Subject: New 600 mm towel shelf for the bathroom range

Hello,

Our hotel and home customers want a wall-mounted rack that holds folded towels on an open shelf, with a rail underneath for the towel in use. We expect to sell 20,000 a year and need a factory cost of 40 euros or less, packed with its fixings.

It must go on the holes our fitters already drill for the range: four 6 mm holes, 55 mm deep, at the corners of a rectangle 600 mm wide and 35 mm high. The walls are tiled solid brick or concrete. Holes can be 1 mm off their marks. One person must be able to hang the rack, and take it off again with one hand tool. No fixings may show from the front.

It may stand out 280 mm from the wall and be 150 mm tall, and should weigh 2 kg at most. Folded towels need 210 mm of shelf depth, and no gap may exceed 65 mm or face cloths drop through. Leave 75 mm of height between shelf and rail, and keep the rail 120 mm clear of the wall so that wet towels dry.

Allow for 8 kg spread over the shelf plus 2.5 kg on the rail. Much of that stays there for years. The front edge must not drop more than 3 mm under it.

The room is steamy and gets wiped with household cleaners. The finish must match our chrome taps, which are plated to EN 248.

Our plant makes bathroom fittings. It has machining, presses, foundry and moulding work, tube and wire forming, welding and brazing, polishing and plating, and the usual outside suppliers for forgings, extrusions, glass, rubber and catalogue hardware.

Regards,
Product manager, bathroom accessories

The designer's answer:

### What the towels do to two points on a wall

The brief's loads are 78 N on the shelf and 25 N on the rail. I size for 100 N and 30 N, and add 17 N for a rack of 1.7 kg. With the load centred 153 mm from the wall, each side carries 147/2 × 0.153 = 11.2 N m. The holes are only 35 mm apart in height, so this moment governs the wall joint.

### Setting out the shelf and rail

The front bar's axis is 243 mm from the wall. With 16 mm tube the rack projects 251 mm and has 235 mm of shelf depth. Two 9 mm rods would leave gaps of (235 − 18)/3 = 72 mm, which is too wide. Three rods at 63, 123 and 183 mm leave 58.5 mm at the wall, 51 mm between rods and 47.5 mm at the front.

The rail's axis is at 153 mm, midway between two rods, so its holes in the frame stay 21 mm clear of theirs. Its underside is 105 mm below the frame's axis, which leaves 88 mm under the front bar.

### Options weighed

| Choice | Taken | Alternative | Why it loses |
|---|---|---|---|
| Frame | two straight arms and a bent bow | one bent U | rods sunk in both arms are 12 mm longer than the gap between them, so the U would have to be sprung open |
| Frame wall | 3.5 mm in the arms, 1.5 mm in the bow | 3.5 mm throughout | adds 69 mm² × 660 mm of brass, 0.39 kg: about 2.1 kg in all |
| | | 1.5 mm throughout | only two turns of an M4 thread |
| Wall joint | spigot inside the arm | cup round the arm, hidden by a cover | some 12 mm of lap: 10,600/12 = 880 N on its edges, against 400 N |
| Frame diameter | 16 mm | 14 mm | a spigot root 2 mm thinner sees 78 MPa instead of 47 |
| Rods | 9 × 1.2 tube | 6 × 1 tube | sags 4.5 times as much |
| Wall cover | zinc casting | turned brass | starts as 273 g of 55 mm bar, most of which becomes swarf |

### A rack that slides on and locks from below

Each wall support has a spigot that enters a socket in the arm. It is 13.4 mm across at the root and 9.9 mm at the tip. Under load it bears below the root and on top of the tip, 26.5 mm apart, so the tip force is 73.5 × 144/26.5 = 400 N. The root section, less its core, has a modulus of 228 mm³: 73.5 N × 144.5 mm/228 = 47 MPa.

The sockets are oblong. They have 0.1 mm of play in height, where they carry load, and 1 mm in width, so supports set 599 to 601 mm apart still accept the rack. The taper and nose lift a rack offered low, which helps a fitter working alone.

An M4 cone-point screw goes up through each arm's underside, 31 mm from the wall. It bears on the 45° outer flank of a notch in the spigot, draws the rack home and presses the tip against the socket's roof. The height play can still let the front hang 0.1/26.5 × 243 = 0.9 mm low, or about 1.7 mm at the worst of the tolerances.

### Forgiving the drill

Each screw passes through a slotted washer and a 7.2 mm hole in the support. The washer turns in its seat, so the support can shift 1.5 mm any way on a 4.2 mm screw. The 50 mm disc tips about its lower edge, 42.5 mm below the upper screw, which is pulled with 11,200/42.5 = 264 N.

### Covering the joint

A 55 mm rose hides the disc and screw heads. Its hub rings the socket's mouth, where the arm's wall is down to 0.8 mm at the sides. A lip seats on the arm's end and is held between arm and support. The rim stays 0.5 mm off the tile, so the hub meets the support first.

### Pieces, materials and processes

Brass suits the steam, brazes easily and takes the same nickel and chrome as the taps. The cost aim puts the two shaped wall pieces in zinc.

| Piece | Material | Process | What it asks of the shape |
|---|---|---|---|
| Arms, 2 | brass C360 tube, 16 × 3.5 | saw, turn, mill socket, drill, tap | straight; 3 mm of wall at the thread |
| Front bow | annealed brass C260 tube, 16 × 1.5 | bend over a mandrel; trim and bore each leg held by its outside | 28 mm radius, 29% stretch; 14 mm straight ends |
| Shelf rods, 3 | light-drawn brass C260 tube | saw, deburr | square ends |
| Lower rail | same tube | bend twice | equal legs |
| Roses, 2 | zinc | die cast, buff, plate with copper, nickel and chrome | 1.2 mm wall, draft, no machining |
| Wall supports, 2 | zinc | die cast with two slides, turn spigot, tumble, coat | cored spigot, draft |
| Slotted washers, 4 | stainless 304 | pierce and blank, tumble | 2.3 mm web at the slot's ends |

Bought: four 4.2 × 50 stainless screws, four 6 × 40 nylon plugs, two M4 × 5 set screws and two 18 × 2.5 EPDM O-rings. Each ring stands 0.5 mm proud of the support's back and grips the tile while the support is being set.

### Building and hanging it

1. Put the rods into the left arm and the right arm onto the rods.
2. Push the bow onto the arms' dowels; silver braze in a fixture with pins at 600 mm.
3. Soft solder the rail, so that it keeps its temper. Grind the seams flush, polish and plate.
4. Bond on the plated roses.
5. On the wall: plugs, supports with their rings, washers and screws. Set the supports level and 600 mm apart, tighten, slide on the rack and drive both set screws.

### Check against the brief

| Target | Verdict |
|---|---|
| 20,000 a year | to be tested in a pilot run |
| 40 euros | not costed; a full costing, with fixings and packing, is due before release; zinc castings, sawn rods and one tube size for rods and rail serve it |
| Existing holes, 1 mm error | met: 600 × 35 mm, 1.5 mm of shift; the screws reach 45 mm deep |
| One fitter, one tool to remove | met for removal: a 2 mm key; hanging alone to be tested |
| No fixings seen from the front | met from straight ahead: the rail's legs hide the set screws, which stand 0.3 mm out of the arms' undersides |
| Projection 280, height 150 mm | met: 251 and 132.5 mm |
| Mass 2 kg | met: 1.7 kg |
| Depth 210, gaps 65 mm at most | met: 235 mm; widest gap 58.5 mm |
| Rail 75 mm below, 120 mm from wall | met: 88 and 148.5 mm |
| 8 + 2.5 kg for years | to be tested: 38 MPa in the spigot's root, 216 N on the upper plug; the notch, with the set screw's pull on it, has still to be worked out |
| Front drop 3 mm | to be tested: at my sizing load, about 0.5 mm from the arms and 0.35 mm from the bar, plus up to 1.7 mm of play in the sockets: 2.6 mm before the supports' give and creep, which must be calculated; closer sockets would win room |
| EN 248 finish | to be tested |
| Steam and household cleaners | to be tested; ammonia can crack the bent rail, which may need a stress relief |

These weak spots stay open:

- Zinc creeps slowly under a standing load. A turned brass support would not, but costs more; it must take over if creep uses up the 3 mm.
- At my sizing load, 264 N is about all that a 6 mm plug should hold for good. We must buy one rated for it in both brick and concrete. Hollow walls need other fixings, and this is no grab rail.
- Only 1.8 mm of metal lies between the O-ring groove and the washer seats; a smaller ring would clear them.
- The screw holes lie outside the O-ring, so the fitter must seal them with silicone, and the leaflet must say so.
- Only friction holds the set screws. They need a locking patch, which isn't in the model yet.

design.py (build123d, millimetres) builds the pieces and their assembly, and ends with product, the parts list, where each made piece names the folder of its shop programs. Its other words: bodies: what moves as one, the first standing still; joins: how the copies of a body hold; order: each copy with the way it comes from, and how far; stands: false if it is held, hung or bolted down; mounted: what a wall, door or bench holds; carries: the load of its use; yearly: how many are made in a year; spec: the ratings, loads, sizes and flows of such a product; tolerances: datums, sizes and fits that matter, by piece.

FILE: design.py
"""Wall-mounted towel shelf with a hanging rail: a chrome-plated rack of brass tube on two hidden supports."""
from math import radians, tan

from build123d import *


# Rack. Names that end in _AT are distances from the wall.
CENTRES = 600
FRONT_AT = 243
DROP = 105  # frame's axis to the rail's underside
BEND_R = 28
FRAME_D = 16
ROD_D = 9  # shelf rods and rail
ROD_COUNT = 3
ROD_PITCH = 60
RODS_AT = [FRONT_AT - ROD_PITCH * n for n in range(ROD_COUNT, 0, -1)]
RAIL_AT = FRONT_AT - 1.5 * ROD_PITCH

# Tube walls and laps
ARM_BORE = 9
BOW_WALL = 1.5
ROD_WALL = 1.2
LAP_PLAY = 0.1
ROD_HOLE = ROD_D + LAP_PLAY
ROD_SHORT = 2  # rods and rail end this far from an arm's axis, and vent into its bore
ROD_HOLE_END = ROD_SHORT - 0.5
DRILL_POINT = ROD_HOLE / 2 / tan(radians(118 / 2))
ROD_LENGTH = CENTRES - 2 * ROD_SHORT
RAIL_LEG = DROP - ROD_D / 2 - ROD_SHORT

# The seams are ground flush before plating
BOW_LEG = 42
JOINT_AT = FRONT_AT - BOW_LEG
BOW_SEAT_D, BOW_SEAT_DEPTH = 13.3, 10  # bored after bending, one leg at a time, held by its outside
DOWEL_D = BOW_SEAT_D - LAP_PLAY
DOWEL_LENGTH = BOW_SEAT_DEPTH - 1
DOWEL_END_AT = JOINT_AT + DOWEL_LENGTH
CHAMFER = 0.5

# Rose
ROSE_D = 55
ROSE_BACK_AT = 0.5  # clear of the tile
ROSE_RIM_AT = 9.5
ROSE_CONE_AT = 12.5
ROSE_NECK_AT = 14
ROSE_NECK_D = 17.6  # the blend ends in a wall that will fill
ROSE_EDGE_R = 0.8
ROSE_BLEND_R = 1.5

# Inside of the rose: its hub rings the socket's mouth, and a lip with a lead-in seats square on the arm's end
ROSE_WALL = 1.2
ROSE_BORE = FRAME_D + 0.15  # room for plating and adhesive
HUB_D, LIP_D, LEAD_IN_D = 21, 14.8, 17.6
SHOULDER_AT = 7  # the hub bears on the support's boss
ARM_AT = 9

# Socket in the arm
# Both steps are oblong: close in height, where they carry the shelf, and wide enough for supports set 599 to 601 apart.
SLIDE_PLAY, SIDE_PLAY = 0.1, 1
SOCKET_HEIGHT, SOCKET_END_AT = 13.5, 27
POCKET_HEIGHT, POCKET_END_AT = 10, 38

# Spigot of the support
ROOT_D, ROOT_R, ROOT_END_AT = SOCKET_HEIGHT - SLIDE_PLAY, 1.5, 14
TIP_D, TIP_AT = POCKET_HEIGHT - SLIDE_PLAY, 26
NOSE_D, NOSE_AT, NOSE_END_AT = 6, 35.5, 39
SOCKET_WIDTH, POCKET_WIDTH = ROOT_D + SIDE_PLAY, TIP_D + SIDE_PLAY

# A notch runs across the tip above and below, so that the support goes either way up
NOTCH_AT, NECK, NOTCH_R = 31, 5.2, 1
NOTCH_DEPTH = (ROOT_D - NECK) / 2
NOTCH_RAMP = 30  # on the wall's side; the outer flank has the 45 degrees of the set screw's point

# Set screw ISO 4027 M4 x 5, 2.8 mm engaged
# Its cone reaches 1.65 into the notch, draws the rack home by the outer flank and clamps the tip against the pocket's roof.
SET_D, SET_PITCH, SET_LENGTH, SET_POINT_D, SET_KEY = 4, 0.7, 5, 1, 2
SET_CHAMFER = (SET_D - SET_POINT_D) / 2
SET_OFFSET = 0.2
SET_AT = NOTCH_AT + SET_OFFSET
SET_TIP = (NECK + SET_POINT_D) / 2 + SET_OFFSET  # below the arm's axis

# Disc of the support: its only two holes set the notches level
DISC_D, DISC_T = 50, 6
BOSS_D = 20
CORE_MOUTH_D, CORE_D, CORE_DEPTH = 11, 6, 28
NOSE_CORE_D, NOSE_CORE_AT = 3.5, 34
SCREW_SPACING = 35
SEAT_D, SEAT_AT = 12.8, 3.8
SCREW_HOLE_D = 7.2
HOLLOW_D, HOLLOW_DEPTH, HOLLOW_CIRCLE_R, HOLLOW_ANGLE = 8, 3.5, 18.5, 25  # four blind hollows in the back save metal
DRAFT, RIM_DRAFT, FINE_DRAFT = 3, 2, 1
CAST_R = 0.4
GATE_FLAT_X = DISC_D / 2 - 0.3  # the gate is trimmed on this flat

RING_BORE, RING_CORD = 18, 2.5
GROOVE_D, GROOVE_WIDTH, GROOVE_DEPTH = 18.4, 3.2, 2

# Wall fixings: slotted washer, pan head screw, plug for a 6 mm hole
WASHER_D, WASHER_T = 12, 1.52
SLOT_LENGTH, SLOT_WIDTH = 7.4, 4.5
SCREW_D, SCREW_LENGTH, SCREW_POINT, SCREW_POINT_D = 4.2, 50, 3.4, 0.8
HEAD_D, HEAD_H = 8, 3.5
PLUG_D, PLUG_BORE, PLUG_LENGTH, PLUG_NECK = 6, 3, 40, 11
PLUG_RIBS, PLUG_RIB_PITCH, PLUG_SLIT = 8, 3, 0.6

ABOVE, BELOW = (Align.CENTER, Align.CENTER, Align.MIN), (Align.CENTER, Align.CENTER, Align.MAX)


def slope(height, angle=DRAFT):
    """How far a drafted wall leans over this height."""
    return height * tan(radians(angle))


def corners(section, *points):
    """The vertices of a sketch that lie at these points."""
    return [section.vertices().sort_by_distance(point)[0] for point in points]


def u_tube(diameter, wall, leg):
    """A U as wide as the mounting centres, its long run on the x axis and its legs toward +y."""
    half = CENTRES / 2
    with BuildPart() as tube:
        with BuildLine():
            FilletPolyline((-half, leg), (-half, 0), (half, 0), (half, leg), radius=BEND_R)
        with BuildSketch(Plane.XZ.offset(-leg)):
            with Locations((-half, 0)):
                Circle(diameter / 2)
                Circle(diameter / 2 - wall, mode=Mode.SUBTRACT)
        sweep()
    return tube.part


def make_front_bow():
    tube = u_tube(FRAME_D, BOW_WALL, BOW_LEG)
    with BuildPart() as bow:
        add(tube)
        with BuildSketch(Plane.XZ.offset(-BOW_LEG)):  # seats for the dowels
            with GridLocations(CENTRES, 0, 2, 1):
                Circle(BOW_SEAT_D / 2)
        extrude(amount=BOW_SEAT_DEPTH, mode=Mode.SUBTRACT)
    return bow.part


def make_lower_rail():
    return u_tube(ROD_D, ROD_WALL, RAIL_LEG)


def make_shelf_rod():
    with BuildPart() as rod:
        with BuildSketch(Plane.YZ):
            Circle(ROD_D / 2)
            Circle(ROD_D / 2 - ROD_WALL, mode=Mode.SUBTRACT)
        extrude(amount=ROD_LENGTH / 2, both=True)
    return rod.part


# The round pieces lie along z, with the wall at z = 0 and y up.
def side_arm(inward):
    """Thick tube with the socket at the wall end and a dowel for the bow; the rods leave along inward * x."""
    rod_holes = [Pos(inward * ROD_HOLE_END, 0, at) * Rot(0, inward * 90, 0) for at in RODS_AT]
    rail_hole = Pos(0, -ROD_HOLE_END, RAIL_AT) * Rot(90, 0, 0)
    with BuildPart() as arm:
        with BuildSketch(Plane.XZ):
            Polygon((ARM_BORE / 2, ARM_AT), (FRAME_D / 2, ARM_AT), (FRAME_D / 2, JOINT_AT), (DOWEL_D / 2, JOINT_AT),
                    (DOWEL_D / 2, DOWEL_END_AT - CHAMFER), (DOWEL_D / 2 - CHAMFER, DOWEL_END_AT),
                    (ARM_BORE / 2, DOWEL_END_AT), align=None)
        revolve(axis=Axis.Z)
        with BuildSketch(Plane.XY.offset(ARM_AT)):  # socket for the spigot's root
            SlotOverall(SOCKET_WIDTH, SOCKET_HEIGHT)
        extrude(amount=SOCKET_END_AT - ARM_AT, mode=Mode.SUBTRACT)
        with BuildSketch(Plane.XY.offset(SOCKET_END_AT)):  # pocket for its tip
            SlotOverall(POCKET_WIDTH, POCKET_HEIGHT)
        extrude(amount=POCKET_END_AT - SOCKET_END_AT, mode=Mode.SUBTRACT)
        with Locations(*rod_holes, rail_hole):  # drilled into the bore
            Cylinder(ROD_HOLE / 2, FRAME_D, align=ABOVE, mode=Mode.SUBTRACT)
            Cone(0, ROD_HOLE / 2, DRILL_POINT, align=BELOW, mode=Mode.SUBTRACT)
        with BuildSketch(Plane.XZ):  # M4 thread in the underside
            with Locations((0, SET_AT)):
                Circle(SET_D / 2)
        extrude(amount=FRAME_D, mode=Mode.SUBTRACT)
    return arm.part


def make_left_arm():
    return side_arm(1)


def make_right_arm():
    return side_arm(-1)


def make_rose():
    """Thin die-cast cover with a short rim and a shallow cone that blends into the arm."""
    edge = (ROSE_D / 2 - slope(ROSE_RIM_AT, FINE_DRAFT), ROSE_RIM_AT)
    root = (ROSE_NECK_D / 2 + slope(ROSE_NECK_AT - ROSE_CONE_AT), ROSE_CONE_AT)
    rise, hollow = (root[1] - edge[1]) / (edge[0] - root[0]), ROSE_D / 2 - ROSE_WALL
    inside = [(r, ROSE_RIM_AT - ROSE_WALL + rise * (edge[0] - r))
              for r in (HUB_D / 2 + slope(ROSE_CONE_AT - SHOULDER_AT), hollow - slope(ROSE_RIM_AT, RIM_DRAFT))]
    with BuildPart() as rose:
        with BuildSketch(Plane.XZ) as section:
            Polygon((hollow, ROSE_BACK_AT), (ROSE_D / 2, ROSE_BACK_AT), edge, root, (ROSE_NECK_D / 2, ROSE_NECK_AT),
                    (ROSE_BORE / 2 + slope(ROSE_NECK_AT - ARM_AT, FINE_DRAFT), ROSE_NECK_AT), (ROSE_BORE / 2, ARM_AT),
                    (LIP_D / 2, ARM_AT), (LIP_D / 2, SHOULDER_AT + (LEAD_IN_D - LIP_D) / 2), (LEAD_IN_D / 2, SHOULDER_AT),
                    (HUB_D / 2, SHOULDER_AT), *inside, align=None)
            fillet(corners(section, edge), ROSE_EDGE_R)
            fillet(corners(section, root), ROSE_BLEND_R)
            fillet(corners(section, *inside), CAST_R)
        revolve(axis=Axis.Z)
    return rose.part


def notch():
    """The wedge that the upper notch takes out of the spigot's tip."""
    apex = (NECK / 2, NOTCH_AT)
    with BuildPart() as wedge:
        with BuildSketch(Plane.YZ) as section:
            Polygon(apex, (ROOT_D / 2, NOTCH_AT - slope(NOTCH_DEPTH, 90 - NOTCH_RAMP)), (ROOT_D / 2, NOTCH_AT + NOTCH_DEPTH),
                    align=None)
            fillet(corners(section, apex), NOTCH_R)
        extrude(amount=ROOT_D / 2, both=True)
    return wedge.part


def make_wall_support():
    """Die-cast disc with a cored, tapered spigot"""
    groove_in, groove_out = GROOVE_D / 2, GROOVE_D / 2 + GROOVE_WIDTH
    groove_floor = [(groove_in, GROOVE_DEPTH), (groove_out - slope(GROOVE_DEPTH), GROOVE_DEPTH)]
    boss_foot, root = (BOSS_D / 2 + slope(SHOULDER_AT - DISC_T), DISC_T), (ROOT_D / 2, SHOULDER_AT)
    core_end = (CORE_D / 2 - slope(CORE_DEPTH - DISC_T), CORE_DEPTH)
    nose_core_end = (NOSE_CORE_D / 2 - slope(NOSE_END_AT - NOSE_CORE_AT), NOSE_CORE_AT)
    wedge = notch()
    with BuildPart() as support:
        with BuildSketch(Plane.XZ) as section:
            Polygon((CORE_MOUTH_D / 2, 0), (groove_in - slope(GROOVE_DEPTH), 0), *groove_floor, (groove_out, 0),
                    (DISC_D / 2, 0), (DISC_D / 2 - slope(DISC_T, RIM_DRAFT), DISC_T), boss_foot, (BOSS_D / 2, SHOULDER_AT),
                    root, (ROOT_D / 2, ROOT_END_AT), (TIP_D / 2, TIP_AT), (TIP_D / 2, NOSE_AT), (NOSE_D / 2, NOSE_END_AT),
                    (NOSE_CORE_D / 2, NOSE_END_AT), nose_core_end, (0, NOSE_CORE_AT), (0, CORE_DEPTH), core_end,
                    (CORE_D / 2, DISC_T), align=None)
            fillet(corners(section, *groove_floor, boss_foot, core_end, nose_core_end), CAST_R)
            fillet(corners(section, root), ROOT_R)
        revolve(axis=Axis.Z)
        with BuildSketch(Plane.XY.offset(SEAT_AT)):  # washer seats
            with GridLocations(0, SCREW_SPACING, 1, 2):
                Circle(SEAT_D / 2)
        extrude(amount=DISC_T - SEAT_AT, taper=-DRAFT, mode=Mode.SUBTRACT)
        fillet(support.edges(Select.LAST).group_by(Axis.Z)[0], CAST_R)
        with BuildSketch(Plane.XY.offset(SEAT_AT)):  # wide screw holes
            with GridLocations(0, SCREW_SPACING, 1, 2):
                Circle(SCREW_HOLE_D / 2)
        extrude(amount=-SEAT_AT, taper=-DRAFT, mode=Mode.SUBTRACT)
        with BuildSketch(Plane.XY.offset(HOLLOW_DEPTH)):  # hollows
            for angle in HOLLOW_ANGLE, -HOLLOW_ANGLE:
                with PolarLocations(HOLLOW_CIRCLE_R, 2, start_angle=angle):
                    Circle(HOLLOW_D / 2)
        extrude(amount=-HOLLOW_DEPTH, taper=-DRAFT, mode=Mode.SUBTRACT)
        fillet(support.edges(Select.LAST).group_by(Axis.Z)[-1], CAST_R)
        split(bisect_by=Plane((GATE_FLAT_X, 0, 0), z_dir=(1, 0, slope(1, RIM_DRAFT))), keep=Keep.BOTTOM)
        with PolarLocations(0, 2):
            add(wedge, mode=Mode.SUBTRACT)
    return support.part


def make_slotted_washer():
    """It turns in its seat, so that the support can shift any way on its screws"""
    with BuildPart() as washer:
        with BuildSketch():
            Circle(WASHER_D / 2)
            SlotOverall(SLOT_LENGTH, SLOT_WIDTH, mode=Mode.SUBTRACT)
        extrude(amount=WASHER_T)
    return washer.part


def make_o_ring():
    """It grips the tile while the support is set; silicone seals the drilled holes. Drawn round and free"""
    with BuildPart() as ring:
        Torus((RING_BORE + RING_CORD) / 2, RING_CORD / 2)
    return ring.part


def make_set_screw():
    with BuildPart() as screw:
        Cylinder(SET_D / 2, SET_LENGTH, align=BELOW)
        chamfer(screw.edges().sort_by(Axis.Z)[0], SET_CHAMFER)
        with BuildSketch():
            RegularPolygon(SET_KEY / 2, 6, major_radius=False)
        extrude(amount=-SET_KEY, mode=Mode.SUBTRACT)
    return screw.part


def make_wall_screw():
    with BuildPart() as screw:
        with BuildSketch(Plane.XZ) as section:
            Polygon((0, -SCREW_LENGTH), (SCREW_POINT_D / 2, -SCREW_LENGTH), (SCREW_D / 2, SCREW_POINT - SCREW_LENGTH),
                    (SCREW_D / 2, 0), (HEAD_D / 2, 0), (HEAD_D / 2, HEAD_H), (0, HEAD_H), align=None)
            fillet(corners(section, (HEAD_D / 2, HEAD_H)), HEAD_H / 2)
        revolve(axis=Axis.Z)
        with BuildSketch(Plane.XY.offset(HEAD_H)):  # cross recess
            Rectangle(SCREW_D, SCREW_D / 4)
            Rectangle(SCREW_D / 4, SCREW_D)
        extrude(amount=-SCREW_D / 2, mode=Mode.SUBTRACT)
    return screw.part


def make_wall_plug():
    """Drawn before the screw spreads it"""
    with BuildPart() as plug:
        with BuildSketch(Plane.XZ):
            Polygon((SCREW_D / 2, 0), (SCREW_D / 2, -PLUG_NECK), (PLUG_BORE / 2, -PLUG_NECK), (PLUG_BORE / 2, -PLUG_LENGTH),
                    (PLUG_D / 2 - CHAMFER, -PLUG_LENGTH), (PLUG_D / 2, CHAMFER - PLUG_LENGTH), (PLUG_D / 2, 0), align=None)
            with Locations([(PLUG_D / 2, -PLUG_NECK - PLUG_RIB_PITCH * (n + 1)) for n in range(PLUG_RIBS)]):
                Polygon((0, 0), (0, PLUG_RIB_PITCH / 2), (-CHAMFER, 0), align=None, mode=Mode.SUBTRACT)
        revolve(axis=Axis.Z)
        with Locations((0, 0, -PLUG_NECK)):  # slit that lets it spread
            Box(PLUG_D, PLUG_SLIT, PLUG_RIBS * PLUG_RIB_PITCH, align=BELOW, mode=Mode.SUBTRACT)
    return plug.part


if __name__ == "__main__":
    left, right = mounts = [Pos(side * CENTRES / 2, 0, DROP) * Rot(90, 0, 0) for side in (-1, 1)]
    fixings = [mount * Pos(0, side * SCREW_SPACING / 2, 0) for mount in mounts for side in (1, -1)]
    rod, rose, support, washer = make_shelf_rod(), make_rose(), make_wall_support(), make_slotted_washer()
    ring, set_screw, screw, plug = make_o_ring(), make_set_screw(), make_wall_screw(), make_wall_plug()
    assembly = Compound(children=[
        left * make_left_arm(),  # Left arm-1
        right * make_right_arm(),  # Right arm-1
        Pos(0, -FRONT_AT, DROP) * make_front_bow(),  # Front bow-1
        *[Pos(0, -at, DROP) * rod for at in RODS_AT],  # Shelf rod
        Pos(0, -RAIL_AT, ROD_D / 2) * Rot(90, 0, 0) * make_lower_rail(),  # Lower rail-1
        *[mount * rose for mount in mounts],  # Rose
        *[mount * support for mount in mounts],  # Wall support
        *[mount * Pos(0, 0, GROOVE_DEPTH - RING_CORD / 2) * ring for mount in mounts],  # O-ring
        *[mount * Pos(0, -SET_TIP - SET_LENGTH, SET_AT) * Rot(90, 0, 0) * set_screw for mount in mounts],  # Set screw
        *[place * Pos(0, 0, SEAT_AT) * washer for place in fixings],  # Slotted washer
        *[place * Pos(0, 0, SEAT_AT + WASHER_T) * screw for place in fixings],  # Wall screw
        *[place * plug for place in fixings],  # Wall plug
    ])


def copies(name, count):
    return [f"{name}-{n + 1}" for n in range(count)]


ARMS = ["Left arm-1", "Right arm-1"]
SHELF = copies("Shelf rod", ROD_COUNT) + ["Front bow-1"]

product = {
    "name": "Wall-mounted bathroom towel shelf with hanging rail",
    "yearly": 20000,
    "pieces": {
        "Left arm": {"folder": "left_arm", "material": "brass C360", "finish": "chrome"},
        "Right arm": {"folder": "right_arm", "material": "brass C360", "finish": "chrome"},
        "Front bow": {"folder": "front_bow", "material": "brass C260", "finish": "chrome"},
        "Shelf rod": {"folder": "shelf_rod", "material": "brass C260", "finish": "chrome"},
        "Lower rail": {"folder": "lower_rail", "material": "brass C260", "finish": "chrome"},
        # The alloy of both die castings is ZP5 (ZnAl4Cu1)
        "Rose": {"folder": "rose", "material": "zinc", "finish": "chrome"},
        "Wall support": {"folder": "wall_support", "material": "zinc", "finish": "zinc"},
        "Slotted washer": {"folder": "slotted_washer", "material": "stainless steel 304", "finish": "stainless steel"},
        "O-ring": {"bought": f"ORING {RING_BORE}x{RING_CORD}", "material": "rubber EPDM"},
        "Set screw": {"bought": "cone point socket set screw ISO 4027 M4 x 5, A2", "material": "stainless steel 304",
                      "finish": "stainless steel", "grams": 0.3,
                      "threads": [{"male": True, "d": SET_D, "pitch": SET_PITCH, "from": [0, 0, 0],
                                   "to": [0, 0, SET_CHAMFER - SET_LENGTH]}]},
        # A pan head wood screw of this size, with a plain upper shank
        "Wall screw": {"bought": f"TAPPING {SCREW_D}x{SCREW_LENGTH}", "material": "stainless steel 304",
                       "finish": "stainless steel"},
        "Wall plug": {"bought": "nylon wall plug 6 x 40", "material": "PA6", "finish": "light grey plastic", "grams": 1},
    },
    "bodies": {"rack": []},
    # A fixture with two pins at the mounting centres sets all pieces. Rods and bow are silver brazed by torch; the rail
    # follows with tin-silver solder, so that it keeps its temper. The roses go on after plating, with retaining compound.
    "joins": [[piece, arm, "solder"] for piece in SHELF + ["Lower rail-1"] for arm in ARMS]
    + [[rose, arm, "glue"] for rose, arm in zip(copies("Rose", 2), ARMS)],
    "order": [
        {"group": "body", "steps": [
            {"put": ["Left arm-1"]},
            {"put": copies("Shelf rod", ROD_COUNT), "from": [1, 0, 0], "travel": 20},
            {"put": ["Right arm-1"], "from": [1, 0, 0], "travel": 20},
            {"put": ["Front bow-1"], "from": [0, -1, 0], "travel": 30},
            {"put": ["Lower rail-1"], "from": [0, 0, -1], "travel": 20},
            {"put": copies("Rose", 2), "from": [0, 1, 0], "travel": 20}]},
        *[{"group": f"support {n}", "steps": [
            {"put": [f"Wall support-{n}"]},
            {"put": [f"O-ring-{n}"], "from": [0, 1, 0], "travel": 10}]} for n in (1, 2)],
        {"put": copies("Wall plug", 4)},
        *[{"put": [f"@support {n}"], "from": [0, -1, 0], "travel": 20} for n in (1, 2)],
        {"put": copies("Slotted washer", 4), "from": [0, -1, 0], "travel": 40},
        {"put": copies("Wall screw", 4), "from": [0, -1, 0], "travel": 60},
        # The supports are set by tape and level and screwed tight; the oblong sockets take up what error is left
        {"put": ["@body"], "from": [0, -1, 0], "travel": 50},
        {"put": copies("Set screw", 2), "from": [0, 0, -1], "travel": 30}],
    "stands": False,
    "mounted": copies("Wall support", 2) + copies("Wall screw", 4),
    "carries": [{"on": SHELF, "newtons": 100}, {"on": ["Lower rail-1"], "newtons": 30}],
    "tolerances": {
        "Wall support": {"features": [{"at": [ROOT_D / 2, 0, ARM_AT + 1], "size": "h9"},
                                      {"at": [TIP_D / 2, 0, NOSE_AT - 1], "size": "h9"}]},
        **{arm: {"features": [{"at": [0, -SOCKET_HEIGHT / 2, ARM_AT + 1], "place": 0.025},
                              {"at": [0, POCKET_HEIGHT / 2, NOSE_AT - 1], "place": 0.025}]} for arm in ("Left arm", "Right arm")}},
    "spec": {"size": [CENTRES + ROSE_D, None, DROP + ROSE_D / 2], "grams": 1700},
}
